We build assembly presses for crimping, joining and press-fitting, and each press needs its own muscle. Central hydraulic packs leak, run all day and need a pipe fitter on site. We need a self-contained electrohydraulic linear actuator: it arrives filled with oil, bolts horizontally to the press, plugs into our control cabinet, and moves quickly until the tool is near the work, then presses hard. If the safety circuit opens, the ram must stop and stay put without power.

We make sixty presses a year. Our shop welds, turns, grinds, mills, saws, bends sheet, paints and assembles. Regular suppliers provide castings, forgings, profiles, mouldings, gears, heat treatment, plating and hydraulic and electrical components.

| Need | Target or limit |
|---|---|
| Stroke | 305 mm |
| Force over the last 50 mm | 127 kN, 168 kN peak |
| Approach speed | at least 1,000 mm/s |
| Pressing speed at 127 kN | at least 45 mm/s |
| Tool carried on the rod | 50 kg |
| Duty | 5 full cycles a minute in a 35 °C hall |
| Stop from full approach speed, drive off | within 50 mm |
| Supply | 460 V three-phase, 8 kW at the motor shaft |
| Size with the ram home | 950 long, 500 wide, 500 mm high |
| Mass without tool | 160 kg |
| Press mounting | four M16 bolts at 204 x 54 mm |
| Tool thread | M48 x 2 |
| Works cost without cabinet | €9,000 |

## Design

**Fast and strong from one pump**

The brief asks for two machines in one: 1,000 mm/s with little force, then 127 kN at 45 mm/s. At about 160 bar, 127 kN needs a piston of roughly 100 mm. I take 101.6 mm, which is 8,107 mm². Driving that piston at 1,000 mm/s would take 486 l/min. At 5,450 rpm that means a pump of 89 cc a turn, which would need some 250 N m to press. So the approach gets a small piston of its own: 25.4 mm, 507 mm², needing 30 l/min. One motor turn then moves the ram 13.4 mm on the small piston and 0.84 mm on the large one. The ratio of 16 costs no gears.

The small cylinder could sit inside the large rod. That would save a yoke, but it needs a deep honed bore and a feed through the middle of the cap, where I want a wide oil port. I put it alongside, 135 mm above the force rod, and join the rods with a yoke.

The large piston must follow the approach without starving. If it sealed over the whole stroke, it would suck 8.1 l/s at 1,000 mm/s. Instead the barrel is 127 mm wide, and oil passes round the piston's head and through eight 20 mm holes in its guide flange, at up to 5.8 m/s on the way home. Only the rod's own volume, 3.2 l/s on the approach, comes from outside. For the last 50 mm the head enters a 101.6 mm sleeve and seals. The price is that the switching point is fixed in steel.

**Pump, motor and valves**

I buy a reversible gear pump of 6.8 cc a turn. A counterbalance valve holds 70 bar on the fast piston's rod side, which costs 2.7 kN. So 127 kN needs (127 + 2.7) kN / 8,107 mm² = 160 bar, and at 90 % efficiency 19.2 N m. The servo motor is rated at 20 N m. An 8 cc pump would need 22.6 N m. The peak of 168 kN takes 211 bar and 25.3 N m, against 26 N m at the drive's limit and a relief valve set to 220 bar.

On the approach, 116 bar gives 3.2 kN. A solenoid holding valve then closes the fast piston's line while another opens the force line. A prefill valve behind the cap lets the large cylinder breathe from the accumulator and shuts under pressure. Its pilot piston is no larger than its seat, so the motor must turn back and slacken the chamber before the return. That costs a moment each cycle and saves a decompression valve.

**Carrying the force**

Oil at 211 bar acts on the cap out to the barrel's 141 mm seal: 329 kN, or 82 kN on each of four M20 tie rods. That is 336 MPa in the thread, and tightening to about 100 kN already puts 408 MPa there, so they are 42CrMo4. The barrel's 8 mm wall sees 186 MPa at 220 bar, so it is 42CrMo4 too. Fatigue of threads and barrel is still to be worked out.

The press pushes the actuator away from its mounting. The M16 bolts therefore pass through the front plate and screw into the steel head: 42 kN each at peak. The plate's own screws carry only the fast cylinder's pull.

The force rod is 63.5 mm. Even if it were 48 mm all along, like its threaded end, and free at the tip 513 mm out, it would buckle only at 0.50 MN. The fast rod is slimmer: 12.7 mm over 400 mm free, buckling near 16 kN. It normally pushes 3.2 kN. A hard stop on the way home can raise that to 8.1 kN, at the port relief valve's 160 bar.

**A sealed litre of oil**

The rods displace 1.0 litre over the stroke. A vented tank would let in dust and spill when the press is moved, so I seal the system and line two chambers with six litres of closed-cell foam. At 0.5 bar the foam's gas takes 4 litres; with the ram home 3 litres remain, at about 1 bar, and more when hot. A burst plug opens at 3 bar. At that pressure aluminium extrusions are enough (the accumulator's 6.5 mm wall bends at 141 MPa at most, and 6063-T6 yields near 170), and aluminium also keeps the oil blocks light.

**Packing it into the envelope**

The motor, coupling, pump and manifold make a train 460 mm long. Behind the cylinder they would bring the length to 1,316 mm; above the fast cylinder, the height to 523 mm. They go beside it. The accumulator goes underneath, because 206 mm more on the other side would break the width.

**Sixty a year**

At €9,000 and sixty units I allow no casting patterns or moulds. Blocks are milled, round pieces turned, and chambers sawn from profile. One 100 mm square profile serves both the upper chamber and the pump housing. Motor, pump, coupling, cartridge valves, seals and sensors are bought. Milling asks for straight drillings that meet at right angles, and plugs only where a drilling must come out. Cylinder bores are honed and rods hard chromed.

Between the rear blocks, tolerances add up. Short tubes with O-rings at both ends bridge the gaps and can tilt, so no block is forced onto its face seal.

**Putting it together and getting back in**

The force cylinder is stacked on the head and drawn up by its tie rods. The fast head, front plate and adapter follow, then the fast cylinder, the accumulator from below, and the three rear blocks as one. The power unit is built on the bench and bolted to the fast cap. Yoke, position sensor and cables come last. The unit is then evacuated, filled through the test point and bled.

Motor power and feedback end at two M23 sockets with different inserts, so they can't be crossed. Valves, fans and sensors share an M12 box. No cable moves and no hose is used. Two M12 hoist rings on the cap lift the unit with its rod hanging down.

The cartridges unscrew from outside, the prefill valve comes out behind its cover, and the force rod's gland comes out forwards once the yoke is off. The fast rod's gland is trapped behind the adapter, so its seal means stripping the upper cylinder.

**What I can promise**

- Stroke: met, 305 mm between piston stops.
- Force: 127 kN met by calculation, at 19.2 N m where the drive allows 26. 168 kN isn't shown: its 25.3 N m leaves 3 % on an assumed efficiency, so the pump's torque curve must confirm it or the drive's limit rise. The margins are thin.
- Approach speed: met by calculation, with nothing to spare. The pump can give 1,159 mm/s at 5,450 rpm with 5 % leakage, but the controller holds the approach to 1,000 mm/s, at 4,710 rpm, for the sake of the stop.
- Pressing speed and shaft power: met together at 45 mm/s, with 7.0 kW. The pump can give 52 mm/s at 4,040 rpm, but that takes 8.1 kW, so full force is held to the lower speed and peak force to about 38 mm/s. The motor is wound for the 460 V supply. At 52 mm/s I also estimate that suction loses 0.55 of 1.5 bar absolute, to be tested.
- Tool: met if its centre lies near the rod's tip. At full reach, 50 kg there and the ram's own weight bend the rod at about 10 MPa at the gland.
- Duty: to be tested. I estimate 3.2 kJ of heat a cycle and 300 W shed by fans and blocks, which allows 5.6 a minute. At 50 bar the counterbalance valve would save 0.2 kJ of that, but the stop needs its 70 bar. The controller waits above 60 °C; if that costs cycles, larger fans are needed.
- Stop: to be tested; I estimate 47 mm. At 1,159 mm/s ram and tool, about 72 kg, would carry 48 J. Against 50 bar at the counterbalance valve, 1.9 kN less 0.56 kN from the accumulator, that would be 36 mm before valve delay. At 1,000 mm/s it would still be 27 mm. That would leave the holding valve 12 ms to close from the higher speed, or 23 ms from 1,000 mm/s, and such valves commonly take 30 ms or more. So the approach is held to 1,000 mm/s, where ram and tool carry 36 J, the holding valve is specified to close within 30 ms, and the counterbalance valve is set to 70 bar, which costs thrust, torque and heat. Against 2.7 kN less 0.56 kN, that makes 30 mm of delay and 17 mm of braking, 47 mm in all, too near the limit to count as met untested. The safety relay's release isn't in it: if your 50 mm count from the opening of the safety circuit, relay and valve together have 33 ms, and a faster valve is needed. The two valves then hold the ram without power, 2.7 kN against at most 1.3 kN from ram, tool and accumulator, though pressing force drains away; whether your press allows that is still to be asked.
- Size: met, 856 long with the ram home, about 455 wide over the cable loop, 425 mm high.
- Mass: about 145 kg with its oil by estimate; to be weighed.
- Mounting and tool thread: met, four M16 at 204 x 54 mm and M48 x 2.
- Cost: not costed; prices and shop hours must be gathered. Bought valves and pump, a shared profile and the absence of casting patterns and moulds serve it.

The other weak spot is the fast piston's joint: its O-ring seat leaves the rod's shoulder 32 mm² to bear on. On top of the nut's clamping, the thrust adds up to 100 MPa on the approach and 253 MPa in a hard stop. The total with the nut's preload must be worked out, and the shoulder widened if it would yield.

design.py (build123d, millimetres) builds the pieces and their assembly, and ends with product, the parts list, where each made piece names the folder of its shop programs. Its other words: bodies: what moves as one, the first standing still; joins: how the copies of a body hold; joints: a tree, each at 0 in the pose drawn; holds_by: the pair that keeps a setting, or hand, or load; flexible: thin and springy; stops: copies that meet at the end of a range; couples: gears, screws, belts and cables; springs: their two ends; cables: drawn only; order: each copy with the way it comes from, and how far; show: about six seconds of the product at work; yearly: how many are made in a year; spec: the ratings, loads, sizes and flows of such a product; drives: what moves each axis; tools: tool points with their payload. Part 1 of 4:

FILE: design.py
"""Two-speed servo electro-hydraulic press actuator: 127 kN over the last 50 mm of a 305 mm stroke.

A servo motor turns a reversible gear pump. Line A extends, line B retracts, line T is the accumulator's.
A slim fast cylinder drags the ram through the wide part of the force cylinder; then the piston's head
enters the press sleeve, the force valve puts the pump on it, and the holding valve takes the pump off the fast piston.
X points to the motor side, Y rearward from the front plate's face, Z up.
"""

import math
from collections import namedtuple

from build123d import *


# ---------------------------------------------------------------- axes
FORCE_Z = 196
UPPER_Z = 331  # fast cylinder, motor and pump
TANK_Z = 53
PUMP_X = 202
RISE = UPPER_Z - FORCE_Z
SENSOR_X, SENSOR_DZ = -66, -20  # from the fast axis
STROKE = 305
PRESS_STROKE = 50
OUT = 110  # how far the ram stands out
EDGE = 0.8  # chamfer round the faces of blocks
CORNER = 2
FILLET = 11  # inside corners of outlines, for a 20 cutter
PLAY = 0.05  # comes off a spigot in a bored seat
DOWEL_SLIP = 0.05  # a pair of ISO 2338 dowels sits tight in one piece and slips into holes reamed so much larger in the other
BACKUP_T = 1.4  # the backup ring behind an O-ring that sees the working pressure

# ---------------------------------------------------------------- force cylinder
PLATE_W, PLATE_T, PLATE_TOP, PLATE_LEFT = 241, 25, 229, -74
BLOCK = 165  # height of the head, side of the cap
HEAD_T, CAP_T, RECESS = 76, 64, 10
BOLT_X, BOLT_Z, MOUNT_Z, MOUNT_D = 102, 65, 27, 16
LIFT_X, LIFT_Z, LIFT_D = 48, 211, 18
DOWEL_X = 84
TIE, TIE_D, TIE_L, TIE_IN = 63, 20, 506, 28
BARREL_OD, BARREL_ID, BARREL_L, BARREL_SPIGOT = 143, 127, 374, 141
PRESS_BORE, SLEEVE_NOSE, SLEEVE_FLANGE, SLEEVE_L = 101.6, 120, 25, 77
PISTON_L, PISTON_NOSE, PISTON_HEAD, PISTON_NECK, PISTON_FLANGE = 116, 12, 30, 63, 26
FLOW_HOLES, FLOW_D, FLOW_PCD = 8, 20, 90
PISTON_THREAD, PISTON_IN, PISTON_PILOT, PISTON_PILOT_L, LOCK_AT = 42, 46, 44, 11, 6
ROD_D, ROD_L, ROD_END_D, ROD_END_L = 63.5, 462, 48, 130  # rod end M48 x 2, ISO 6020
FLATS, FLATS_L = 55, 22
GLAND_D, GLAND_OUT = 90, 50
GLAND_FLANGE, GLAND_FLANGE_T, GLAND_TAIL, GLAND_TAIL_L = 102, 12, 80, 45
RETAINER_D, RETAINER_PCD, RETAINER_SCREWS, RETAINER_RECESS, RETAINER_RECESS_L = 131, 117, 10, 100, 5
YOKE_T, YOKE_HALF = 30, 36
ROD_NUT_AF, ROD_NUT_T = 75, 24
HEAD_Y = PLATE_T
SLEEVE_Y = HEAD_Y + HEAD_T - RECESS
BARREL_Y = HEAD_Y + HEAD_T + SLEEVE_FLANGE
CAP_Y = BARREL_Y + BARREL_L - RECESS
PISTON_Y = CAP_Y + RECESS - PISTON_L - OUT
YOKE_Y = PISTON_Y - ROD_L - YOKE_T
HOIST_Y = CAP_Y + 31

# ---------------------------------------------------------------- fast cylinder and upper chamber
ADAPTER_T, ADAPTER_X, ADAPTER_Z, ADAPTER_SUNK = 25, 63, 39, 11
END_HALF = 52  # half the height of the end plates
FAST_CAP_LOW = BLOCK / 2 - RISE  # the fast cap stands on the cap
FAST_HEAD_GAP = 0.1  # between the fast head and the head
HOLD_DOWN_X, HOLD_DOWN_Y, HOLD_DOWN_SUNK = 28, 516, 17  # two screws from below tie the fast cap to the cap
FAST_HEAD_T, FAST_HEAD_HALF, FAST_CAP_T, FAST_CAP_LEFT, FAST_CAP_RIGHT = 40, 56, 37, -66, 76
TUBE_W, TUBE_R, TUBE_TIE, TUBE_GROOVE, UPPER_L = 100, 8, 38, 22, 398  # the square extrusion
TUBE_BORE, SPIGOT, SPIGOT_PLAY = 86, 5, 0.6
CHAMBER_GROOVE = (87, 94, 2)  # inside, outside, depth: for an 89 x 2.5 O-ring
END_FLOAT = 0.5  # of the fast barrel, the feed tube and the riser tube between their seats
FAST_BORE, FAST_OD, FAST_SEAT, FAST_PISTON_L = 25.4, 35, 10, 24
FAST_ROD_D, FAST_ROD_L, FAST_STUB = 12.7, 508, 8
FAST_KEY, FAST_KEY_L, FAST_KEY_DRILL, FAST_KEY_DRILL_L = 4, 4.5, 4.2, 6  # the socket for an ISO 2936 key in the rod's tip, and its pilot hole
FAST_ROD_FIT_D = FAST_ROD_D - 0.02  # over the chrome: within ISO 286 f7, for the wrapped bush as pressed in
FAST_GLAND_D, FAST_GLAND_Y, FAST_RECESS, FAST_RECESS_L = 48, 10, 30, 1.5
FAST_FLANGE, FAST_FLANGE_T, FAST_TAIL, FAST_TAIL_L = 56, 8, 32, 14
FEED_X, FEED_D = 64, 16
CHAMBER_TIE_L, CHAMBER_TIE_IN = 505, 18
ADAPTER_Y = PLATE_T
FAST_HEAD_Y = ADAPTER_Y + ADAPTER_T
UPPER_Y = FAST_HEAD_Y + FAST_HEAD_T
FAST_CAP_Y = UPPER_Y + UPPER_L
REAR_Y = FAST_CAP_Y + FAST_CAP_T
FAST_BARREL_Y = UPPER_Y + SPIGOT - FAST_SEAT
FAST_BARREL_L = FAST_CAP_Y - SPIGOT + FAST_SEAT - FAST_BARREL_Y - END_FLOAT
FAST_PISTON_Y = YOKE_Y + YOKE_T + FAST_ROD_L

# ---------------------------------------------------------------- accumulator
TANK_W, TANK_H, TANK_L, TANK_GROOVE, TANK_TIE_X, TANK_TIE_Z = 200, 100, 400, 17, 90, 32
TANK_FRONT_Y, TANK_FRONT_T, TANK_REAR_T, TANK_RIM = 46, 52, 27, 3
TANK_VOID_W, TANK_VOID_H, TANK_WALL, TANK_BAY = 163, 87, 8, 23
TANK_SCREW_X, TANK_SCREW_Y, DRAIN_X, DRAIN_Y, DRAIN_D = 45, 57, 16, 78.5, 20
FILL_Y, FILL_Z = 70, 14
FOAM_WALL, UPPER_FOAM_WALL = 36, 10
GASKET_T, GASKET_SET = 1.5, 1.25  # free, and as the tie nuts' torque sets it
TANK_Y = TANK_FRONT_Y + TANK_FRONT_T + GASKET_SET
TANK_REAR_Y = TANK_Y + TANK_L + GASKET_SET
TANK_PAD = FORCE_Z - BLOCK / 2 - TANK_Z

# ---------------------------------------------------------------- oil ways
LINE_D, LINE_DZ = 8, 17  # B lies above T, A below it
TANK_LINE_D, SUCTION_D, SUCTION_DZ = 15, 13, 21  # wherever the pump sucks: line T, and lines A and B in the manifold
CYLINDER_LINE_Y, TANK_LINE_Y, SUCTION_Y, PUMP_LINE_Y = 498, 503, 511, 514
CHAMBER_PORT = 29  # from the fast axis, between the barrel and the foam
RISER_Y, RISER_D, RISER_IN = 75, 22, 10  # the tube from the head up to the upper chamber
DOWN_X, DOWN_FORCE_Y, DOWN_PILOT_Y, DOWN_D, DOWN_IN = 16, 572, 616, 14, 17  # the two transfer tubes
FORCE_PORT = (DOWN_X, 58)  # from the prefill body through the cap
RETURN_TUBE_Y, RETURN_D, RETURN_BORE, RETURN_IN, RETURN_Z = 585, 32, 24, 12, 46
TUBE_FLOAT = 1  # of the transfer and return tubes between their seats

# ---------------------------------------------------------------- rear blocks
VALVE_BLOCK_L, VALVE_LEFT, VALVE_RIDGE, VALVE_RIGHT = 103, -17, 28, 62
VALVE_TOP, VALVE_SHOULDER, VALVE_FOOT = 32, 21, -44
FORCE_VALVE_Y, FORCE_VALVE_Z = 543, -14
PREFILL_W, PREFILL_L, PREFILL_LOW, COVER_T, COVER_LOW = 76, 76, -78, 18, -42
COVER_X, COVER_Z = 28, 30
CARTRIDGE_D, CARTRIDGE_NOSE, CARTRIDGE_L, SEAT_D, STEM_D, LIFT = 45, 42, 66, 28, 10, 6
WEB_FROM, WEB_TO, PILOT_AT, PILOT_L = 30, 37, 54, 11  # along the cartridge
SPRING_OD, SPRING_WIRE, SPRING_COILS, SPRING_FREE = 20, 1.7, 3, 26.5
RETURN_W, RETURN_H, RETURN_L = 90, 64, 81
PREFILL_Y = CAP_Y + CAP_T
COVER_Y = PREFILL_Y + PREFILL_L
CARTRIDGE_Y = COVER_Y - CARTRIDGE_L
RETURN_Y = TANK_REAR_Y + TANK_REAR_T
DOWN_L = UPPER_Z + VALVE_FOOT - FORCE_Z - BLOCK / 2 + 2 * DOWN_IN - TUBE_FLOAT
RETURN_TUBE_L = FORCE_Z + PREFILL_LOW - RETURN_Z - RETURN_H / 2 + 2 * RETURN_IN - TUBE_FLOAT
RISER_L = 2 * RISER_IN - END_FLOAT

# ---------------------------------------------------------------- power unit
LINK_W, LINK_T, LINK_TOP, HOLD_X, HOLD_DZ = 65, 44, 45, 110, 20
MANIFOLD_T, MANIFOLD_HALF = 74, 51
RELIEF_X, RELIEF_Z = 26, 23
RELIEF_WALL = 17  # from the manifold's side to the relief valves' cavities: the plugs' tap drill goes through it and leaves no fin
HOUSING_L, SPACER_L, MOTOR_PLATE_T = 74, 47, 30
PILOT_H, COUPLING_ROOM = 3, 64
MOTOR_W, MOTOR_PCD, MOTOR_PILOT, MOTOR_SHAFT, MOTOR_SHAFT_L = 142, 165, 130, 24, 40  # IEC 60072 flange FF165
MOTOR_FLANGE_T, MOTOR_BODY_L, MOTOR_COVER_L = 14, 186, 35
POWER_AT, SIGNAL_AT, SOCKET_END = (110, -17), (102, 19), -166  # the motor's two angled sockets
MODULE, TEETH, GEAR_W, PRESSURE_ANGLE = 1.5, 14, 34, 25
DISPLACEMENT = 6800  # cubic millimetres a turn
PUMP_L, PUMP_NOSE, PUMP_NOSE_L, PUMP_SHAFT, PUMP_SHAFT_L, PUMP_COVER = 64, 32, 14, 12, 27, 14
HUB_D, HUB_L, JAW_L, HUB_GAP = 55, 23, 14, 5
CLAMP_X, CLAMP_SEAT, CLAMP_SLIT = -17, 6, 1.5  # the pump hub's clamp screw and slit
FAN_S, FAN_T, FAN_P, FAN_BORE, FAN_HUB, FAN_BLADES, GUARD_T = 50, 20, 40, 47, 25, 7, 1.6
STAY_Y, STAY_DZ, STAY_BAR_L, STAY_BAR_W, STAY_BAR_T, STAY_ROD_L = 362, 55, 124, 12, 6, 330
STRUT_W, STRUT_Y, STRUT_DZ = 30, 349, -22
LINK_X = FAST_CAP_RIGHT
LINK_Y = REAR_Y - LINK_T
MANIFOLD_LEFT = LINK_X + LINK_W - PUMP_X
MANIFOLD_Y = REAR_Y - MANIFOLD_T
HOUSING_Y = MANIFOLD_Y - HOUSING_L
SPACER_Y = HOUSING_Y - SPACER_L
MOTOR_Y = SPACER_Y - MOTOR_PLATE_T
PUMP_Y = MANIFOLD_Y - PILOT_H
GEAR_CENTRES = MODULE * TEETH
HUB_Y = MOTOR_Y + HUB_GAP
STRUT_L = PUMP_X - TUBE_W
FAN_Y = HOUSING_Y + HOUSING_L / 2

# ---------------------------------------------------------------- sensor and connectors
SENSOR_W, SENSOR_Y, SENSOR_L, SENSOR_ROD_D, SENSOR_ROD_L = 19, 64, 372, 6, 472
SENSOR_FEET, SENSOR_FOOT_DZ = (72, 405), 15
BRACKET_W, BRACKET_T, BRACKET_SCREW_Z = 16, 6, 28
SOCKET_X, SOCKET_ZS, SOCKET_PLATE_W, SOCKET_PLATE_T = 132, (255, 222), 36, 6  # power above feedback, clear of the hoist ring
SOCKET_SCREWS = [(121, 286), (135, 286)]
BOX_X, BOX_W, BOX_H, BOX_ROWS, BOX_PITCH, BOX_SCREWS = 175, 48, 18, 12, 17.5, 17.5

# ---------------------------------------------------------------- standard parts
COARSE = {4: 0.7, 5: 0.8, 6: 1, 8: 1.25, 10: 1.5, 12: 1.75, 16: 2, 20: 2.5}
CLEARANCE = {4: 4.5, 5: 5.5, 6: 6.6, 8: 9, 10: 11, 12: 13.5, 16: 17, 20: 21}
CAP_HEAD = {4: (7, 3), 5: (8.5, 4), 6: (10, 5), 8: (13, 6), 10: (16, 8), 12: (18, 10)}  # ISO 4762: head, key
COUNTERBORE = {5: 9.5, 6: 11, 8: 14, 10: 17.5, 12: 20}
NUT = {5: (8, 4.7, 1.5), 8: (13, 6.8, 2.4), 20: (30, 18)}  # ISO 7040 and ISO 4032: flats, height, collar
WASHER = {8: (8.4, 16, 1.6), 20: (21, 37, 3)}  # ISO 7089
POINT, JIG_POINT = math.tan(math.radians(20)), math.tan(math.radians(31))  # drills of 140 and 118 degrees
TAPER = math.radians(15)  # of a cone that an O-ring enters
BACK, FORWARD, RIGHT, LEFT, UP, DOWN = (0, 1, 0), (0, -1, 0), (1, 0, 0), (-1, 0, 0), (0, 0, 1), (0, 0, -1)


# ================================================================ features
Step = namedtuple("Step", "kind d depth pitch point", defaults=[0, POINT])
Hole = namedtuple("Hole", "way places steps")
Round = namedtuple("Round", "outside inside grooves recesses threads", defaults=[(), (), (), ()])


def drilled(d, depth, point=POINT):
    return [Step("drill", d, depth, point=point)]


def sunk(d, depth):
    return [Step("flat", d, depth)]


def bored(d, depth):
    return [Step("bore", d, depth)]


def eased(d):
    """The lead-in at the far end of a bore."""
    return [Step("edge", d, 1)]


def tapered(d):
    """A cone from d down to the next smaller step."""
    return [Step("cone", d, 0)]


def reamed(d, depth, slip=0):
    return [Step("ream", d + slip, depth), Step("drill", d - 0.2, depth + 2)]


def tapped(d, depth, pitch=0, through=0):
    pitch = pitch or COARSE[d]
    return [Step("tap", d, depth, pitch), Step("drill", math.ceil(round((d - pitch) * 10, 3)) / 10, max(through + 1, depth + math.ceil(2 * pitch)))]


def cleared(d, thickness, head=0):
    return drilled(CLEARANCE[d], thickness + 1) + (sunk(COUNTERBORE[d], head) if head else [])


def port(d, pitch, spot=0, spot_d=0, through=0):
    """A straight-thread port, ISO 9974, with or without a recess for the plug's collar."""
    return tapped(d, spot + d - 1, pitch, through) + (sunk(spot_d, spot) if spot else [])


def face_seal(bore):
    """The seat of an O-ring with a 2 mm cord round a port."""
    return sunk(bore + 4, 1.6)


def cavity(recess=0):
    """For a two-way cartridge valve: mouth and thread M18 x 1.5 to ISO 6149-1, the side port's room, and a lead-in to the 12.7 nose bore."""
    return tapered(19.8) + [Step("tap", 18, recess + 12.5, 1.5)] + sunk(16.5, recess + 21.5) + tapered(13.7) + bored(12.7, recess + 29.5)


def on_face(y, spots):
    return [(x, y, z) for x, z in spots]


def on_side(x, spots):
    return [(x, y, z) for y, z in spots]


def on_top(z, spots):
    return [(x, y, z) for x, y in spots]


def four(a, b, centre=(0, 0)):
    return [(centre[0] + i * a, centre[1] + j * b) for i, j in ((-1, -1), (1, -1), (1, 1), (-1, 1))]


def ring_of(count, pcd, start=90):
    turns = [math.radians(start + 360 / count * k) for k in range(count)]
    return [(pcd / 2 * math.cos(t), pcd / 2 * math.sin(t)) for t in turns]


def put(at, way=BACK, turn=0):
    """The place of a piece whose own Z points along way."""
    across = BACK if abs(Vector(way).X) > 0.99 else Vector(way).cross(Vector(UP)) if Vector(way).X else RIGHT
    return Location(Plane(at, across, way)) * Rot(0, 0, turn)


def mouths(hole, origin, depth=0):
    """The places of what seats in these holes, looking out of them."""
    return [put(Vector(origin) + Vector(p) + Vector(hole.way) * depth, -Vector(hole.way)) for p in hole.places]


def lead_in(step, at_mouth=True):
    if step.kind in ("bore", "edge") and step.d >= 30:
        return 1
    return 0.5 if at_mouth and step.kind in ("tap", "ream", "bore") else 0


def hole_section(steps):
    """Diameters and depths of a stepped hole, from its mouth down."""
    steps = sorted(steps, key=lambda s: -s.d)
    points, floor = [], 0
    for step, after in zip(steps, steps[1:] + [Step("end", 0, 0)]):
        if step.kind == "cone":
            points.append((step.d, floor))
            floor += (step.d - after.d) / 2 / math.tan(TAPER)
            continue
        lead = lead_in(step, not points)
        points += [(step.d + 2 * lead, floor), (step.d, floor + lead), (step.d, step.depth)]
        floor = step.depth + (step.kind == "drill") * (step.d - after.d) / 2 * step.point
    return points + [(0, floor)]


def section(points, closed=False):
    """Half a lengthwise section from (diameter, z), closed on itself or along the axis."""
    points = list(points) if closed else [(0, points[0][1]), *points, (0, points[-1][1])]
    points = [p for p, q in zip(points, points[1:] + points[:1]) if math.dist(p, q) > 1e-6]
    return Face(Wire.make_polygon([(d / 2, 0, z) for d, z in points]))


def band(inner, outer, z0, z1):
    return section([(inner, z0), (outer, z0), (outer, z1), (inner, z1)], closed=True)


def drill(holes):
    """Cuts a table of holes into the part being built."""
    for hole in holes.values():
        cutter = Solid.revolve(section(hole_section(hole.steps)), 360, Axis.Z)
        add([cutter.moved(put(p, hole.way)) for p in hole.places], mode=Mode.SUBTRACT)


def stepped(start, *rows, edge=0.5, inside=False):
    """A turned contour from rows (diameter, end[, chamfer at its start, chamfer at its end]); a chamfer is a size or (deep, long)."""
    sign, points = -1 if inside else 1, []
    for k, (d, end, *chamfers) in enumerate(rows):
        corners = []
        for chamfer_size, neighbour in zip(chamfers or (edge, edge), (k - 1, k + 1)):
            proud = not 0 <= neighbour < len(rows) or sign * (d - rows[neighbour][0]) > 0.3
            corners.append((0, 0) if not proud else chamfer_size if isinstance(chamfer_size, tuple) else (chamfer_size, chamfer_size))
        (a, b), (c, e) = corners
        points += [(d - sign * 2 * a, start), (d, start + b), (d, end - e), (d - sign * 2 * c, end)]
        start = end
    return [p for p, q in zip(points, points[1:] + [None]) if p != q]


def turn(shape):
    """Revolves a round piece: outside, bore, outer grooves, inner grooves."""
    revolve(section(shape.outside), Axis.Z)
    if shape.inside:
        revolve(section(shape.inside), Axis.Z, mode=Mode.SUBTRACT)
    for root, z0, z1 in shape.grooves:
        revolve(band(root, max(d for d, _ in shape.outside) + 2, z0, z1), Axis.Z, mode=Mode.SUBTRACT)
    for d, z0, z1 in shape.recesses:
        revolve(section([(d, z0), (d, z1)]), Axis.Z, mode=Mode.SUBTRACT)


def outline(points, radius=CORNER):
    """A flat shape from corners (u, v) or (u, v, radius)."""
    with BuildSketch() as sketch:
        Polygon(*[p[:2] for p in points], align=None)
        for u, v, r in [(*p, radius)[:3] for p in points]:
            if r:
                fillet(sketch.vertices().sort_by_distance((u, v, 0))[0], r)
    return sketch.sketch


def box(x0, x1, z0, z1):
    return [(x0, z0), (x1, z0), (x1, z1), (x0, z1)]


def disc(d, at=(0, 0)):
    return Face(Wire.make_circle(d / 2)).moved(Location(at))


def prism(shape, y0, y1, edge=0, mode=Mode.ADD):
    """Extrudes a flat shape, drawn in X and Z, from y0 to y1; edge chamfers both ends, or (front, rear)."""
    with BuildPart() as body:
        extrude(shape.moved(Location(Plane.XZ.offset(-y0))), y1 - y0, dir=BACK)
        for end, size in zip((0, -1), edge if isinstance(edge, tuple) else (edge, edge)):
            if size:
                chamfer(body.faces().sort_by(Axis.Y)[end].outer_wire().edges(), size)
    add(body.part, mode=mode)


def pin(d, at, way, length, mode=Mode.ADD):
    add(Solid.make_cylinder(d / 2, length, Plane(at, z_dir=way)), mode=mode)


def hexagon(flats, z0, z1, mode=Mode.ADD):
    """A hexagon with its corners turned off, or a plain hexagon socket."""
    with BuildPart() as body:
        with BuildSketch(Plane.XY.offset(z0)):
            RegularPolygon(flats / 2, 6, major_radius=False)
        extrude(amount=z1 - z0)
        if mode == Mode.ADD:
            lead = flats * 0.06
            revolve(section([(flats * 0.97, z0), (flats * 1.18, z0 + lead), (flats * 1.18, z1 - lead), (flats * 0.97, z1)]), Axis.Z, mode=Mode.INTERSECT)
    add(body.part, mode=mode)


def face_groove(groove):
    return disc(groove[1]) - disc(groove[0])


def seam_marks(width, height, offset, top=True):
    """The fine V grooves along an extrusion's faces."""
    spots = four(width / 2, offset) + (four(offset, height / 2) if top else [])
    return [outline([(u - 1.2, v), (u, v - 1.2), (u + 1.2, v), (u, v + 1.2)], 0) for u, v in spots]


# ================================================================ force cylinder
SENSOR_SLOT = 13


def sensor_notch(z):
    """Corners of the open slot that the sensor's rod runs in, downward along the left edge."""
    floor, r = SENSOR_X + SENSOR_SLOT / 2, SENSOR_SLOT / 2 - 0.5
    return [(PLATE_LEFT, z + SENSOR_SLOT / 2), (floor, z + SENSOR_SLOT / 2, r), (floor, z - SENSOR_SLOT / 2, r), (PLATE_LEFT, z - SENSOR_SLOT / 2)]


PLATE_OUTLINE = outline([(-PLATE_W / 2, -BLOCK / 2), (PLATE_W / 2, -BLOCK / 2), (PLATE_W / 2, PLATE_TOP), (PLATE_LEFT, PLATE_TOP),
                         *sensor_notch(RISE + SENSOR_DZ), (PLATE_LEFT, BLOCK / 2, FILLET), (-PLATE_W / 2, BLOCK / 2)])
HEAD_DOWELS = [(-DOWEL_X, 0), (DOWEL_X, 0)]
ADAPTER_DOWELS = [(-ADAPTER_X, 12), (ADAPTER_X, 12)]
PLATE_HOLES = {
    "retainer opening": Hole(BACK, [(0, 0, 0)], sunk(RETAINER_D + 3, PLATE_T + 0.5)),
    "fast gland opening": Hole(BACK, [(0, 0, RISE)], sunk(FAST_GLAND_D + 2, PLATE_T + 0.5)),
    "lifting holes": Hole(BACK, on_face(0, [(-LIFT_X, LIFT_Z), (LIFT_X, LIFT_Z)]), drilled(LIFT_D, PLATE_T + 1)),
    "head screws": Hole(BACK, on_face(0, four(BOLT_X, BOLT_Z)), cleared(12, PLATE_T, 13)),
    "mounting bolts": Hole(BACK, on_face(0, four(BOLT_X, MOUNT_Z)), cleared(MOUNT_D, PLATE_T)),
    "adapter screws": Hole(BACK, on_face(0, four(ADAPTER_X, ADAPTER_Z, (0, RISE))), tapped(10, PLATE_T + 4)),
    "dowels": Hole(FORWARD, on_face(PLATE_T, HEAD_DOWELS + [(x, z + RISE) for x, z in ADAPTER_DOWELS]), reamed(8, 11)),
}


def make_front_plate():
    with BuildPart() as plate:
        prism(PLATE_OUTLINE, 0, PLATE_T, EDGE)
        drill(PLATE_HOLES)
    return plate.part


HEAD_OUTLINE = outline(four(PLATE_W / 2, BLOCK / 2))
RETAINER_SPOTS = ring_of(RETAINER_SCREWS, RETAINER_PCD)
DRAIN_XS = (-DRAIN_X, DRAIN_X)
# The machine's four M16 bolts, class 10.9 at 280 N m, pass the front plate and pull on the head: each keeps over 65 kN of preload against 42 kN of peak press force.
# Seats for gland and sleeve; drains and riser join the rod side to the accumulator and the upper chamber
HEAD_HOLES = {
    "gland seat": Hole(BACK, [(0, 0, 0)], eased(GLAND_TAIL)),
    "retainer screws": Hole(BACK, on_face(0, RETAINER_SPOTS), tapped(5, 13)),
    "plate screws": Hole(BACK, on_face(0, four(BOLT_X, BOLT_Z)), tapped(12, 26, through=HEAD_T)),
    "mounting threads": Hole(BACK, on_face(0, four(BOLT_X, MOUNT_Z)), tapped(MOUNT_D, 32, through=HEAD_T)),
    "dowels": Hole(BACK, on_face(0, HEAD_DOWELS), reamed(8, 11, DOWEL_SLIP)),
    "sleeve and gland seats": Hole(FORWARD, [(0, HEAD_T, 0)], bored(SLEEVE_NOSE, RECESS) + sunk(GLAND_TAIL + 4, HEAD_T - GLAND_TAIL_L) + bored(GLAND_TAIL, HEAD_T + 0.5)),
    "tie rods": Hole(FORWARD, on_face(HEAD_T, four(TIE, TIE)), tapped(TIE_D, TIE_IN + 4)),
    "drains to the accumulator": Hole(UP, on_top(-BLOCK / 2, [(x, DRAIN_Y - HEAD_Y) for x in DRAIN_XS]), drilled(DRAIN_D, 53)),
    "riser": Hole(DOWN, [(0, RISER_Y - HEAD_Y, BLOCK / 2)], bored(RISER_D, RISER_IN) + drilled(TANK_LINE_D, 45)),
    "accumulator screws": Hole(UP, on_top(-BLOCK / 2, [(x, TANK_SCREW_Y - HEAD_Y) for x in (-TANK_SCREW_X, TANK_SCREW_X)]), tapped(8, 19)),
}


def make_head():
    with BuildPart() as head:
        prism(HEAD_OUTLINE, 0, HEAD_T, EDGE)
        drill(HEAD_HOLES)
    return head.part


CAP_OUTLINE = outline(four(BLOCK / 2, BLOCK / 2))
PRESSURE_AT = (-54, -18)
PREFILL_DOWELS = [(-24, 60), (24, -60)]
CAP_POCKET = 8  # depth, under the barrel's seat
HOLD_DOWN_SPOTS = [(x, HOLD_DOWN_Y - CAP_Y) for x in (-HOLD_DOWN_X, HOLD_DOWN_X)]
# The barrel's seat, the wide way to the prefill valve, and the force line, which enters at the bore's crown and so lets the air out
CAP_HOLES = {
    "barrel seat": Hole(BACK, [(0, 0, 0)], bored(BARREL_SPIGOT, RECESS) + sunk(114, RECESS + CAP_POCKET) + sunk(40, CAP_T + 0.5)),
    "crown pocket": Hole(BACK, [(8, RECESS, 53)], sunk(28, CAP_POCKET)),
    "tie rods": Hole(BACK, on_face(0, four(TIE, TIE)), cleared(TIE_D, CAP_T)),
    "prefill screws": Hole(FORWARD, on_face(CAP_T, four(COVER_X, COVER_Z)), tapped(10, 20)),
    "pressure port": Hole(FORWARD, on_face(CAP_T, [PRESSURE_AT]), port(12, 1.5) + drilled(6, CAP_T - RECESS)),
    "force line": Hole(FORWARD, on_face(CAP_T, [FORCE_PORT]), drilled(LINE_D, CAP_T - RECESS - CAP_POCKET + 1)),
    "dowels": Hole(FORWARD, on_face(CAP_T, PREFILL_DOWELS), reamed(6, 9, DOWEL_SLIP)),
    "accumulator screws": Hole(UP, on_top(-BLOCK / 2, [(x, TANK_REAR_Y + TANK_REAR_T / 2 - CAP_Y) for x in (-TANK_SCREW_X, TANK_SCREW_X)]), tapped(8, 19)),
    "hold-down screws from above": Hole(DOWN, on_top(BLOCK / 2, HOLD_DOWN_SPOTS), cleared(8, BLOCK / 2)),
    "hold-down screws": Hole(UP, on_top(-BLOCK / 2, HOLD_DOWN_SPOTS), cleared(8, BLOCK / 2, HOLD_DOWN_SUNK)),
    "right hoist ring": Hole(LEFT, [(BLOCK / 2, HOIST_Y - CAP_Y, 0)], tapped(12, 21)),
    "left hoist ring": Hole(RIGHT, [(-BLOCK / 2, HOIST_Y - CAP_Y, 0)], tapped(12, 21)),
}


def make_cap():
    with BuildPart() as cap:
        prism(CAP_OUTLINE, 0, CAP_T, EDGE)
        drill(CAP_HOLES)
    return cap.part


# The spigot and its O-ring groove
BARREL = Round(stepped(0, (BARREL_OD, BARREL_L - RECESS - 0.5, 0.5, 0.3), (BARREL_SPIGOT - PLAY, BARREL_L, 0, (0.6, 1.5))),
               stepped(0, (BARREL_ID, BARREL_L, (1.2, 4), 0.5), inside=True), grooves=[(136, BARREL_L - 7.6, BARREL_L - 2.2)])


def make_force_barrel():
    with BuildPart() as barrel:
        turn(BARREL)
    return barrel.part


# Both spigots and their O-ring grooves
SLEEVE = Round(stepped(0.5, (SLEEVE_NOSE - PLAY, RECESS, (0.6, 1.5), 0), (BARREL_OD, RECESS + SLEEVE_FLANGE), (BARREL_ID - PLAY, SLEEVE_L, 0, (0.8, 3))),
               [*stepped(0.5, (PRESS_BORE, SLEEVE_L - 10, 0.5, 0), inside=True), (PRESS_BORE + 0.8, SLEEVE_L - 5), (PRESS_BORE + 3.6, SLEEVE_L)],
               grooves=[(115, 3.5, 7.5), (122, 46, 51.5)])


def make_press_sleeve():
    """The narrow bore at the rod end; its mouth gathers the piston at 15 degrees."""
    with BuildPart() as sleeve:
        turn(SLEEVE)
    return sleeve.part


GLAND_L = GLAND_OUT + PLATE_T + GLAND_TAIL_L
# The bearing, the grooves for wiper and U-cup, and the tail's O-ring groove
GLAND = Round(stepped(0, (GLAND_D, GLAND_OUT + PLATE_T - GLAND_FLANGE_T, 1.5, 0), (GLAND_FLANGE, GLAND_OUT + PLATE_T), (GLAND_TAIL - PLAY, GLAND_L, 0, (0.8, 3))),
              stepped(0, (ROD_D + 3.5, 5), (ROD_D + 0.1, GLAND_L, 0, (0.8, 3)), inside=True),
              grooves=[(75, 95, 100.5)], recesses=[(ROD_D + 9.5, 4, 9.5), (ROD_D + 12.7, 20, 29.8)])
GLAND_HOLES = {f"spanner hole {k + 1}": Hole((-2 * x / GLAND_D, -2 * y / GLAND_D, 0), [(x, y, 20)], drilled(5, 4, JIG_POINT)) for k, (x, y) in enumerate(ring_of(4, GLAND_D, 35))}


def make_gland():
    with BuildPart() as gland:
        turn(GLAND)
        drill(GLAND_HOLES)
    return gland.part


RETAINER = Round(stepped(0, (RETAINER_D, PLATE_T)),
                 stepped(0, (RETAINER_RECESS, RETAINER_RECESS_L), (GLAND_D + 0.4, PLATE_T - GLAND_FLANGE_T, 1, 0.8), (GLAND_FLANGE + 0.5, PLATE_T), inside=True))
RETAINER_HOLES = {"screws": Hole(UP, on_top(0, RETAINER_SPOTS), cleared(5, PLATE_T, 6.5))}


def make_retainer():
    with BuildPart() as retainer:
        turn(RETAINER)
        drill(RETAINER_HOLES)
    return retainer.part


def tie_rod(d, length, front, rear):
    return Round(stepped(0, (d, length), edge=COARSE[d] * 0.7), threads=[(True, d, COARSE[d], 0, front), (True, d, COARSE[d], length, length - rear)])


TIE_ROD = tie_rod(TIE_D, TIE_L, TIE_IN + 2, 34)
CHAMBER_TIE_ROD = tie_rod(8, CHAMBER_TIE_L, 22, 22)


def make_tie_rod():
    with BuildPart() as rod:
        turn(TIE_ROD)
    return rod.part


def make_chamber_tie_rod():
    with BuildPart() as rod:
        turn(CHAMBER_TIE_ROD)
    return rod.part


# ================================================================ ram
ROD_SHOULDER = ROD_END_L + ROD_L
ROD_THREAD_L = ROD_END_L - YOKE_T + 1
ROD_PILOT_END = ROD_SHOULDER + PISTON_PILOT_L - 1
FORCE_ROD = Round(stepped(0, (ROD_END_D, ROD_THREAD_L + 2, 1.5, 0), (ROD_END_D - PLAY, ROD_END_L), (ROD_D, ROD_SHOULDER, (1.2, 4), 0.5),
                          (PISTON_PILOT - PLAY, ROD_PILOT_END, 0, (PISTON_PILOT - PLAY - PISTON_THREAD) / 2), (PISTON_THREAD, ROD_SHOULDER + PISTON_IN, 0, 1.5)),
                  [(5, 0), (0, 4.3)],  # the centre hole
                  grooves=[(ROD_END_D - 3, ROD_THREAD_L, ROD_THREAD_L + 5), (PISTON_THREAD - 3, ROD_PILOT_END, ROD_PILOT_END + 5)],
                  threads=[(True, ROD_END_D, 2, 0, ROD_THREAD_L), (True, PISTON_THREAD, 2, ROD_SHOULDER + PISTON_IN, ROD_PILOT_END + 5)])


def make_force_rod():
    with BuildPart() as rod:
        turn(FORCE_ROD)
        with Locations(*[(side * (FLATS / 2 + 5), 0, ROD_END_L + FLATS_L / 2) for side in (-1, 1)]):
            Box(10, ROD_D, FLATS_L, mode=Mode.SUBTRACT)  # spanner flats
    return rod.part


# Grooves for the seal (ISO 7425-1) and the wear ring, the rod's pilot and thread, and its set screw ahead of the seal
FORCE_PISTON = Round(stepped(0, (PISTON_NECK, PISTON_NOSE), (PRESS_BORE - 0.4, PISTON_L - PISTON_FLANGE, (1.6, 6), 0), (BARREL_ID - 0.6, PISTON_L, 1, 1)),
                     [(PISTON_PILOT + 2, 0), (PISTON_PILOT, 1), (PISTON_PILOT, PISTON_PILOT_L), (PISTON_THREAD, PISTON_PILOT_L + 1),
                      (PISTON_THREAD, PISTON_IN + 8), (25, PISTON_IN + 8), (0, PISTON_IN + 8 + 12.5 * POINT)],
                     grooves=[(PRESS_BORE - 15.5, PISTON_NOSE + 11, PISTON_NOSE + 17.5), (PISTON_NECK, PISTON_NOSE + PISTON_HEAD, PISTON_L - PISTON_FLANGE),
                              (BARREL_ID - 3, PISTON_L - 21, PISTON_L - 6)],
                     recesses=[(PISTON_THREAD + 1, PISTON_IN + 2, PISTON_IN + 8)], threads=[(False, PISTON_THREAD, 2, PISTON_PILOT_L + 1, PISTON_IN + 2)])
FORCE_PISTON_HOLES = {
    "flow holes": Hole(DOWN, on_top(PISTON_L, ring_of(FLOW_HOLES, FLOW_PCD)), drilled(FLOW_D, PISTON_FLANGE + 1)),
    "lightening pocket": Hole(DOWN, [(0, 0, PISTON_L)], sunk(48, 46)),
    "set screw": Hole(BACK, [(0, -PISTON_NECK / 2, LOCK_AT)], tapped(6, 12)),
}


def make_force_piston():
    """A head that seals in the press sleeve, a neck, and a guide flange that lets the oil through."""
    with BuildPart() as piston:
        turn(FORCE_PISTON)
        drill(FORCE_PISTON_HOLES)
    return piston.part


YOKE_OUTLINE = outline([(-YOKE_HALF, -YOKE_HALF, 24), (YOKE_HALF, -YOKE_HALF, 24), (YOKE_HALF, 0, 60), (13, RISE + 17, 13), (SENSOR_X - 9, RISE + SENSOR_DZ + 6, 3), (-YOKE_HALF, 0, 60)])
YOKE_HOLES = {
    "force rod": Hole(FORWARD, [(0, YOKE_T, 0)], bored(ROD_END_D, YOKE_T + 0.5)),
    "fast rod": Hole(FORWARD, [(0, YOKE_T, RISE)], drilled(FAST_STUB + 0.5, YOKE_T + 1)),
    "sensor rod": Hole(FORWARD, [(SENSOR_X, YOKE_T, RISE + SENSOR_DZ)], tapped(5, 12)),
}


def make_yoke():
    with BuildPart() as yoke:
        prism(YOKE_OUTLINE, 0, YOKE_T, EDGE)
        drill(YOKE_HOLES)
    return yoke.part


FAST_FRONT_L, FAST_REAR_L = YOKE_T + 13, FAST_PISTON_L + 11
FAST_SHOULDER = FAST_FRONT_L + FAST_ROD_L
FAST_ROD = Round(stepped(0, (FAST_STUB, FAST_FRONT_L, 0.8, 0), (FAST_ROD_FIT_D, FAST_SHOULDER, (0.5, 2), 0.2), (FAST_STUB, FAST_SHOULDER + FAST_REAR_L, 0, 0.8)),
                 [(FAST_KEY_DRILL, 0), (FAST_KEY_DRILL, FAST_KEY_DRILL_L), (0, FAST_KEY_DRILL_L + FAST_KEY_DRILL / 2 * POINT)],
                 threads=[(True, FAST_STUB, 1.25, 0, 16), (True, FAST_STUB, 1.25, FAST_SHOULDER + FAST_REAR_L, FAST_SHOULDER + FAST_REAR_L - 15)])


def make_fast_rod():
    """A hexagon key in its front tip holds it while either lock nut is turned."""
    with BuildPart() as rod:
        turn(FAST_ROD)
        hexagon(FAST_KEY + PLAY, 0, FAST_KEY_L, Mode.SUBTRACT)
    return rod.part


STUB_CORD, STUB_SEAT_D, STUB_SEAT_L, STUB_LEAD = 1.2, 9.9, 2.4, (0.3, 0.9)  # the rod's O-ring, its seat and the seat's lead-in
# Grooves for the seal and the wear ring, and a seat for the rod's O-ring
FAST_PISTON = Round(stepped(0, (FAST_BORE - 0.2, FAST_PISTON_L, (0.4, 1.5), (0.4, 1.5))),
                    stepped(0, (STUB_SEAT_D, STUB_SEAT_L, STUB_LEAD, 0), (FAST_STUB + 0.1, FAST_PISTON_L, 0, 0.3), inside=True),
                    grooves=[(FAST_BORE - 7.5, 4.5, 8), (22.4, 11.5, 20)])


def make_fast_piston():
    with BuildPart() as piston:
        turn(FAST_PISTON)
    return piston.part


# ================================================================ fast cylinder
CHAMBER_TIES = four(TUBE_TIE, TUBE_TIE)
ADAPTER_OUTLINE = outline([*box(PLATE_LEFT, -PLATE_LEFT, -END_HALF, END_HALF), *sensor_notch(SENSOR_DZ)])
ADAPTER_HOLES = {
    "dowels": Hole(BACK, on_face(0, ADAPTER_DOWELS), reamed(8, 11, DOWEL_SLIP)),
    "gland seat": Hole(FORWARD, [(0, ADAPTER_T, 0)], sunk(FAST_FLANGE + 1, FAST_FLANGE_T) + bored(FAST_GLAND_D, ADAPTER_T + 0.5)),
    "plate screws": Hole(FORWARD, on_face(ADAPTER_T, four(ADAPTER_X, ADAPTER_Z)), cleared(10, ADAPTER_T, ADAPTER_SUNK)),
    "tie rods": Hole(FORWARD, on_face(ADAPTER_T, CHAMBER_TIES), tapped(8, ADAPTER_T + 3)),
}


def make_adapter():
    with BuildPart() as adapter:
        prism(ADAPTER_OUTLINE, 0, ADAPTER_T, EDGE)
        drill(ADAPTER_HOLES)
    return adapter.part


FEED_BOSS, LUG_HALF = 22, 13
FAST_SPIGOTS = [disc(TUBE_BORE - SPIGOT_PLAY), disc(FEED_BOSS, (FEED_X, LINE_DZ))]
LUG_X = FEED_X + LUG_HALF + 1
FAST_HEAD_LOW = FAST_CAP_LOW + FAST_HEAD_GAP
FAST_HEAD_OUTLINE = outline([(-FAST_HEAD_HALF, FAST_HEAD_LOW), (FAST_HEAD_HALF, FAST_HEAD_LOW), (FAST_HEAD_HALF, LINE_DZ - LUG_HALF, 6), (LUG_X, LINE_DZ - LUG_HALF),
                             (LUG_X, LINE_DZ + LUG_HALF), (FAST_HEAD_HALF, LINE_DZ + LUG_HALF, 6), (FAST_HEAD_HALF, END_HALF), (-FAST_HEAD_HALF, END_HALF)])
SENSOR_FOOT_SPOTS = [SENSOR_DZ - SENSOR_FOOT_DZ, SENSOR_DZ + SENSOR_FOOT_DZ]
VENT_X, VENT_Y, VENT_Z, PLUG_SUNK = -14, 65, 31, 3
# Line B comes from the feed tube and crosses to the rod side of the fast barrel; the riser opens into the chamber, and the vent bleeds it
FAST_HEAD_HOLES = {
    "gland seat": Hole(BACK, [(0, 0, 0)], bored(FAST_TAIL, FAST_TAIL_L + 0.2)),
    "tie rods": Hole(BACK, on_face(0, CHAMBER_TIES), cleared(8, FAST_HEAD_T)),
    "barrel seat": Hole(FORWARD, [(0, FAST_HEAD_T + SPIGOT, 0)], bored(FAST_OD, FAST_SEAT) + drilled(13.5, FAST_HEAD_T + SPIGOT - FAST_TAIL_L + 1)),
    "rod side port": Hole(FORWARD, [(0, FAST_HEAD_T + SPIGOT - FAST_SEAT, 12.5)], drilled(LINE_D, 14)),
    "feed tube seat": Hole(FORWARD, [(FEED_X, FAST_HEAD_T + SPIGOT, LINE_DZ)], bored(FEED_D, FAST_SEAT) + drilled(LINE_D, 24)),
    "line B": Hole(LEFT, [(LUG_X, 23, LINE_DZ)], port(10, 1) + drilled(LINE_D, LUG_X + 3)),
    "riser": Hole(UP, [(0, RISER_Y - FAST_HEAD_Y, FAST_HEAD_LOW)], bored(RISER_D, RISER_IN) + drilled(TANK_LINE_D, -CHAMBER_PORT - FAST_HEAD_LOW + 1)),
    "chamber port": Hole(FORWARD, [(0, FAST_HEAD_T + SPIGOT, -CHAMBER_PORT)], drilled(TANK_LINE_D, UPPER_Y + SPIGOT - RISER_Y + 2)),
    "vent plug": Hole(DOWN, [(VENT_X, VENT_Y - FAST_HEAD_Y, END_HALF)], port(10, 1, PLUG_SUNK, 16) + drilled(5, END_HALF - VENT_Z + 1)),
    "vent": Hole(FORWARD, [(VENT_X, FAST_HEAD_T + SPIGOT, VENT_Z)], drilled(6, UPPER_Y + SPIGOT - VENT_Y + 2)),
    "sensor screws": Hole(RIGHT, on_side(-FAST_HEAD_HALF, [(SENSOR_FEET[0] - FAST_HEAD_Y, z) for z in SENSOR_FOOT_SPOTS]), tapped(4, 9)),
}


def make_fast_head():
    with BuildPart() as head:
        prism(FAST_HEAD_OUTLINE, 0, FAST_HEAD_T, (EDGE, 0))
        for spigot in FAST_SPIGOTS:
            prism(spigot, FAST_HEAD_T, FAST_HEAD_T + SPIGOT, (0, EDGE))
        prism(face_groove(CHAMBER_GROOVE), FAST_HEAD_T - CHAMBER_GROOVE[2], FAST_HEAD_T, mode=Mode.SUBTRACT)
        drill(FAST_HEAD_HOLES)
    return head.part


FAST_CAP_OUTLINE = outline(box(FAST_CAP_LEFT, FAST_CAP_RIGHT, FAST_CAP_LOW, END_HALF))
FAST_CAP_W = FAST_CAP_RIGHT - FAST_CAP_LEFT
PORT_A, PORT_B = (0, -LINE_DZ), (DOWN_X, LINE_DZ)  # from the fast cap into the valve block
VALVE_SCREWS = [(-9, 19), (-9, -37), (37, -8), (37, 8)]
VALVE_DOWELS = [(55, 0), (3, -37)]
LINK_SCREWS = [(506, -27.5), (506, 27.5)]
LINK_DOWELS = [(503, -39), (503, 39)]
SIDE_PORT_AT = 17  # how deep a cartridge's side port lies
PORT_RELIEF_Y, PORT_RELIEF_X = 506, -6  # its axis, and where its nose reaches the fast barrel
PORT_RELIEF_SUNK = -CHAMBER_PORT - SIDE_PORT_AT - FAST_CAP_LEFT


def from_y(y0, spots):
    return [(y - y0, z) for y, z in spots]


# From the link block come T, lines A and B behind their valves for the fast cylinder, and A and B straight from the pump for the valve block.
# The port relief valve joins the fast barrel's piston side to the chamber
FAST_CAP_HOLES = {
    "barrel seat": Hole(BACK, [(0, -SPIGOT, 0)], bored(FAST_OD, FAST_SEAT)),
    "piston side port": Hole(BACK, [(0, FAST_SEAT - SPIGOT, -11)], drilled(12, 10)),
    "chamber port": Hole(BACK, [(CHAMBER_PORT, -SPIGOT, 0)], drilled(TANK_LINE_D, TANK_LINE_Y - FAST_CAP_Y + SPIGOT + 2)),
    "feed tube seat": Hole(BACK, [(FEED_X, -SPIGOT, LINE_DZ)], bored(FEED_D, FAST_SEAT) + drilled(LINE_D, 16)),
    "port relief valve": Hole(RIGHT, [(FAST_CAP_LEFT, PORT_RELIEF_Y - FAST_CAP_Y, 0)], sunk(26, PORT_RELIEF_SUNK) + cavity(PORT_RELIEF_SUNK) + drilled(LINE_D, PORT_RELIEF_X - FAST_CAP_LEFT + 1)),
    "relief inlet": Hole(BACK, [(PORT_RELIEF_X, FAST_SEAT - SPIGOT, 0)], drilled(LINE_D, PORT_RELIEF_Y - FAST_CAP_Y - FAST_SEAT + SPIGOT + 1)),
    "relief outlet": Hole(BACK, [(-CHAMBER_PORT, -SPIGOT, 0)], drilled(LINE_D, PORT_RELIEF_Y - FAST_CAP_Y + SPIGOT - 4)),
    "tie rods": Hole(FORWARD, on_face(FAST_CAP_T, CHAMBER_TIES), cleared(8, FAST_CAP_T + SPIGOT)),
    "ports A and B": Hole(FORWARD, on_face(FAST_CAP_T, [PORT_A, PORT_B]), drilled(LINE_D, REAR_Y - PUMP_LINE_Y + 1)),
    "valve block screws": Hole(FORWARD, on_face(FAST_CAP_T, VALVE_SCREWS), tapped(6, 12)),
    "valve block dowels": Hole(FORWARD, on_face(FAST_CAP_T, VALVE_DOWELS), reamed(6, 9, DOWEL_SLIP)),
    "line T": Hole(LEFT, [(FAST_CAP_RIGHT, TANK_LINE_Y - FAST_CAP_Y, 0)], face_seal(16) + drilled(TANK_LINE_D, FAST_CAP_RIGHT - CHAMBER_PORT + 1)),
    **{name: Hole(LEFT, [(FAST_CAP_RIGHT, y - FAST_CAP_Y, z)], drilled(LINE_D, FAST_CAP_RIGHT - x + 1))
       for name, y, (x, z) in (("cylinder line A", CYLINDER_LINE_Y, PORT_A), ("cylinder line B", CYLINDER_LINE_Y, (FEED_X, LINE_DZ)),
                               ("pump line A", PUMP_LINE_Y, PORT_A), ("pump line B", PUMP_LINE_Y, PORT_B))},
    "hold-down screws": Hole(UP, on_top(FAST_CAP_LOW, [(x, HOLD_DOWN_Y - FAST_CAP_Y) for x, _ in HOLD_DOWN_SPOTS]), tapped(8, 14)),
    "link dowels": Hole(LEFT, on_side(FAST_CAP_RIGHT, from_y(FAST_CAP_Y, LINK_DOWELS)), reamed(6, 9, DOWEL_SLIP)),
    "link screws from the right": Hole(LEFT, on_side(FAST_CAP_RIGHT, from_y(FAST_CAP_Y, LINK_SCREWS)), cleared(8, FAST_CAP_W / 2)),
    "link screws": Hole(RIGHT, on_side(FAST_CAP_LEFT, from_y(FAST_CAP_Y, LINK_SCREWS)), cleared(8, FAST_CAP_W / 2, 9)),
}


def make_fast_cap():
    with BuildPart() as cap:
        prism(FAST_CAP_OUTLINE, 0, FAST_CAP_T, (0, EDGE))
        for spigot in FAST_SPIGOTS:
            prism(spigot, -SPIGOT, 0, (EDGE, 0))
        prism(face_groove(CHAMBER_GROOVE), 0, CHAMBER_GROOVE[2], mode=Mode.SUBTRACT)
        drill(FAST_CAP_HOLES)
    return cap.part


def sealed_tube(od, bore, length, root, width, land=2.5, edge=(0.4, 1)):
    """A tube with an O-ring groove at each end."""
    return Round(stepped(0, (od - PLAY, length), edge=edge), stepped(0, (bore, length), edge=0.3, inside=True),
                 grooves=[(root, land, land + width), (root, length - land - width, length - land)])


def waisted_tube(od, bore, length, root, width, land=1.5):
    """A short tube that fits its seats only on one narrow land behind each groove, so that it can tilt by 1.8 degrees."""
    tube, waist = sealed_tube(od, bore, length, root, width, land, edge=(0.45, land + width - 0.3)), 2 * land + width
    return tube._replace(grooves=[*tube.grooves, (od - 1, waist, length - waist)])


FAST_BARREL = sealed_tube(FAST_OD, FAST_BORE, FAST_BARREL_L, 32, 2.7 + BACKUP_T)._replace(inside=stepped(0, (FAST_BORE, FAST_BARREL_L), edge=(0.8, 2.5), inside=True))
FEED_TUBE = sealed_tube(FEED_D, 10, FAST_BARREL_L, 13.5, 2.1 + BACKUP_T)
# The seats may be out of line by 0.9 for a transfer tube, 1.6 for the return tube and 0.3 for the riser tube
TRANSFER_TUBE = waisted_tube(DOWN_D, LINE_D, DOWN_L, 11, 2.7 + BACKUP_T)

RETURN_TUBE = waisted_tube(RETURN_D, RETURN_BORE, RETURN_TUBE_L, 29, 2.8)
RISER_TUBE = waisted_tube(RISER_D, TANK_LINE_D, RISER_L, 19, 2.8)


def make_fast_barrel():
    with BuildPart() as barrel:
        turn(FAST_BARREL)
    return barrel.part


def make_feed_tube():
    with BuildPart() as tube:
        turn(FEED_TUBE)
    return tube.part


def make_transfer_tube():
    with BuildPart() as tube:
        turn(TRANSFER_TUBE)
    return tube.part


def make_return_tube():
    with BuildPart() as tube:
        turn(RETURN_TUBE)
    return tube.part


def make_riser_tube():
    with BuildPart() as tube:
        turn(RISER_TUBE)
    return tube.part


FAST_NOSE_L = FAST_HEAD_Y - FAST_GLAND_Y
FAST_GLAND_L = FAST_NOSE_L + FAST_TAIL_L
FAST_WIPER_D, FAST_SEAL_D, FAST_BUSH_D, FAST_BUSH_L = 22.2, 19.05, 15.08, 19
FAST_GLAND = Round(stepped(0, (FAST_GLAND_D - PLAY, FAST_NOSE_L - FAST_FLANGE_T, 1, 0), (FAST_FLANGE, FAST_NOSE_L), (FAST_TAIL - PLAY, FAST_GLAND_L, 0, (0.6, 2))),
                   stepped(0, (FAST_RECESS, FAST_RECESS_L), (FAST_WIPER_D, FAST_RECESS_L + 4), (FAST_BUSH_D, FAST_RECESS_L + 5 + FAST_BUSH_L),
                           (FAST_ROD_D + 0.3, FAST_GLAND_L - 6, 0, 0), (FAST_SEAL_D, FAST_GLAND_L), inside=True),
                   grooves=[(29, FAST_NOSE_L + 5, FAST_NOSE_L + 7.8)])


def make_fast_gland():
    with BuildPart() as gland:
        turn(FAST_GLAND)
    return gland.part


def square_profile():
    """The extrusion of the upper chamber and the pump housing."""
    with BuildSketch() as profile:
        RectangleRounded(TUBE_W, TUBE_W, TUBE_R)
        Circle(TUBE_BORE / 2, mode=Mode.SUBTRACT)
        with Locations(*CHAMBER_TIES):
            Circle(CLEARANCE[8] / 2, mode=Mode.SUBTRACT)
        add(seam_marks(TUBE_W, TUBE_W, TUBE_GROOVE), mode=Mode.SUBTRACT)
    return profile.sketch


UPPER_HOLES = {"bracket screw": Hole(RIGHT, [(-TUBE_W / 2, SENSOR_FEET[1] - UPPER_Y, BRACKET_SCREW_Z)], tapped(5, 8))}


def make_upper_chamber():
    """Clamped metal to metal by four M8 tie rods at 10 kN each, against at most 21 kN of oil on the fast barrel's ends."""
    with BuildPart() as chamber:
        prism(square_profile(), 0, UPPER_L)
        drill(UPPER_HOLES)
    return chamber.part


UPPER_FOAM_L = UPPER_L - 2 * SPIGOT


def make_upper_foam():
    """A lining of closed cells, drawn free; the oil stands between it and the fast barrel."""
    with BuildPart() as foam:
        revolve(band(TUBE_BORE - 2 * UPPER_FOAM_WALL, TUBE_BORE, 0, UPPER_FOAM_L), Axis.Z)
    return foam.part


# ================================================================ accumulator
TANK_TIES = four(TANK_TIE_X, TANK_TIE_Z)
TANK_CORNER = 5
FOAM_IN = SPIGOT - GASKET_SET
TANK_FOAM_L = TANK_L - 2 * FOAM_IN


def tank_profile(marks=True):
    x, bay, z = TANK_VOID_W / 2, TANK_W / 2 - TANK_WALL, TANK_VOID_H / 2
    half = [(x, -z), (x, -TANK_BAY), (bay, -TANK_BAY), (bay, TANK_BAY), (x, TANK_BAY), (x, z)]
    with BuildSketch() as profile:
        RectangleRounded(TANK_W, TANK_H, 6)
        add(outline(half + [(-u, -v) for u, v in half], TANK_CORNER), mode=Mode.SUBTRACT)
        with Locations(*TANK_TIES):
            Circle(CLEARANCE[8] / 2, mode=Mode.SUBTRACT)
        if marks:
            add(seam_marks(TANK_W, TANK_H, TANK_GROOVE, top=False), mode=Mode.SUBTRACT)
    return profile.sketch


def make_accumulator_tube():
    with BuildPart() as tube:
        prism(tank_profile(), 0, TANK_L)
    return tube.part


def make_accumulator_gasket():
    with BuildPart() as gasket:
        extrude(tank_profile(marks=False), GASKET_T)
    return gasket.part


def make_accumulator_foam():
    """Closed nitrile cells, drawn free. With the upper foam it is 6 litres: crushed by 30 % at 0.5 bar with the ram out, by 52 % at 1.7 bar at home and hot."""
    with BuildPart() as foam:
        with BuildSketch():
            RectangleRounded(TANK_VOID_W, TANK_VOID_H, TANK_CORNER)
            Rectangle(TANK_VOID_W - 2 * FOAM_WALL, TANK_VOID_H - 2 * FOAM_WALL, mode=Mode.SUBTRACT)
        extrude(amount=TANK_FOAM_L)
    return foam.part


TANK_END_X = TANK_W / 2 + TANK_RIM
TANK_END_OUTLINE = outline([(-TANK_END_X, -TANK_Z), (TANK_END_X, -TANK_Z), (TANK_END_X, TANK_Z), (72, TANK_Z, FILLET), (60, TANK_PAD),
                            (-60, TANK_PAD), (-72, TANK_Z, FILLET), (-TANK_END_X, TANK_Z)])
TANK_SPIGOT = outline(four((TANK_VOID_W - SPIGOT_PLAY) / 2, (TANK_VOID_H - SPIGOT_PLAY) / 2), 6)
TANK_SUNK = 30
RETURN_SCREWS, RETURN_DOWELS = four(28, 21), [(-28, 0), (28, 0)]


def tank_screws(y):
    return Hole(UP, on_top(-TANK_Z, [(-TANK_SCREW_X, y), (TANK_SCREW_X, y)]), drilled(CLEARANCE[8], TANK_Z + TANK_PAD - 20) + sunk(COUNTERBORE[8], TANK_SUNK))


def tank_screws_from_above(y):
    return Hole(DOWN, on_top(TANK_PAD, [(-TANK_SCREW_X, y), (TANK_SCREW_X, y)]), drilled(CLEARANCE[8], 22))


# One room joins the head's drains, both fill ports and the accumulator
TANK_FRONT_HOLES = {
    "tie rods": Hole(BACK, on_face(0, TANK_TIES), cleared(8, TANK_FRONT_T + SPIGOT)),
    "oil way": Hole(FORWARD, [(0, TANK_FRONT_T + SPIGOT, 6)], sunk(62, 42)),
    "drains from the head": Hole(DOWN, on_top(TANK_PAD, [(x, DRAIN_Y - TANK_FRONT_Y) for x in DRAIN_XS]), face_seal(24) + drilled(DRAIN_D, TANK_PAD - FILL_Z - 4)),
    "screws from above": tank_screws_from_above(TANK_SCREW_Y - TANK_FRONT_Y),
    "screws": tank_screws(TANK_SCREW_Y - TANK_FRONT_Y),
    "right fill port": Hole(LEFT, [(TANK_END_X, FILL_Y - TANK_FRONT_Y, FILL_Z)], port(12, 1.5, 3, 19) + drilled(10, TANK_END_X - 15)),
    "left fill port": Hole(RIGHT, [(-TANK_END_X, FILL_Y - TANK_FRONT_Y, FILL_Z)], port(12, 1.5, 3, 19) + drilled(10, TANK_END_X - 15)),
}
TANK_REAR_HOLES = {
    "tie rods": Hole(FORWARD, on_face(TANK_REAR_T, TANK_TIES), cleared(8, TANK_REAR_T + SPIGOT)),
    "return port": Hole(FORWARD, [(0, TANK_REAR_T, RETURN_Z - TANK_Z)], drilled(RETURN_BORE, TANK_REAR_T + SPIGOT + 1)),
    "return block screws": Hole(FORWARD, on_face(TANK_REAR_T, [(x, z + RETURN_Z - TANK_Z) for x, z in RETURN_SCREWS]), tapped(8, 20)),
    "dowels": Hole(FORWARD, on_face(TANK_REAR_T, [(x, z + RETURN_Z - TANK_Z) for x, z in RETURN_DOWELS]), reamed(6, 9, DOWEL_SLIP)),
    "screws from above": tank_screws_from_above(TANK_REAR_T / 2),
    "screws": tank_screws(TANK_REAR_T / 2),
}


def make_accumulator_front():
    with BuildPart() as plate:
        prism(TANK_END_OUTLINE, 0, TANK_FRONT_T, (EDGE, 0))
        prism(TANK_SPIGOT, TANK_FRONT_T, TANK_FRONT_T + SPIGOT, (0, EDGE))
        drill(TANK_FRONT_HOLES)
    return plate.part


def make_accumulator_rear():
    with BuildPart() as plate:
        prism(TANK_END_OUTLINE, 0, TANK_REAR_T, (0, EDGE))
        prism(TANK_SPIGOT, -SPIGOT, 0, (EDGE, 0))
        drill(TANK_REAR_HOLES)
    return plate.part
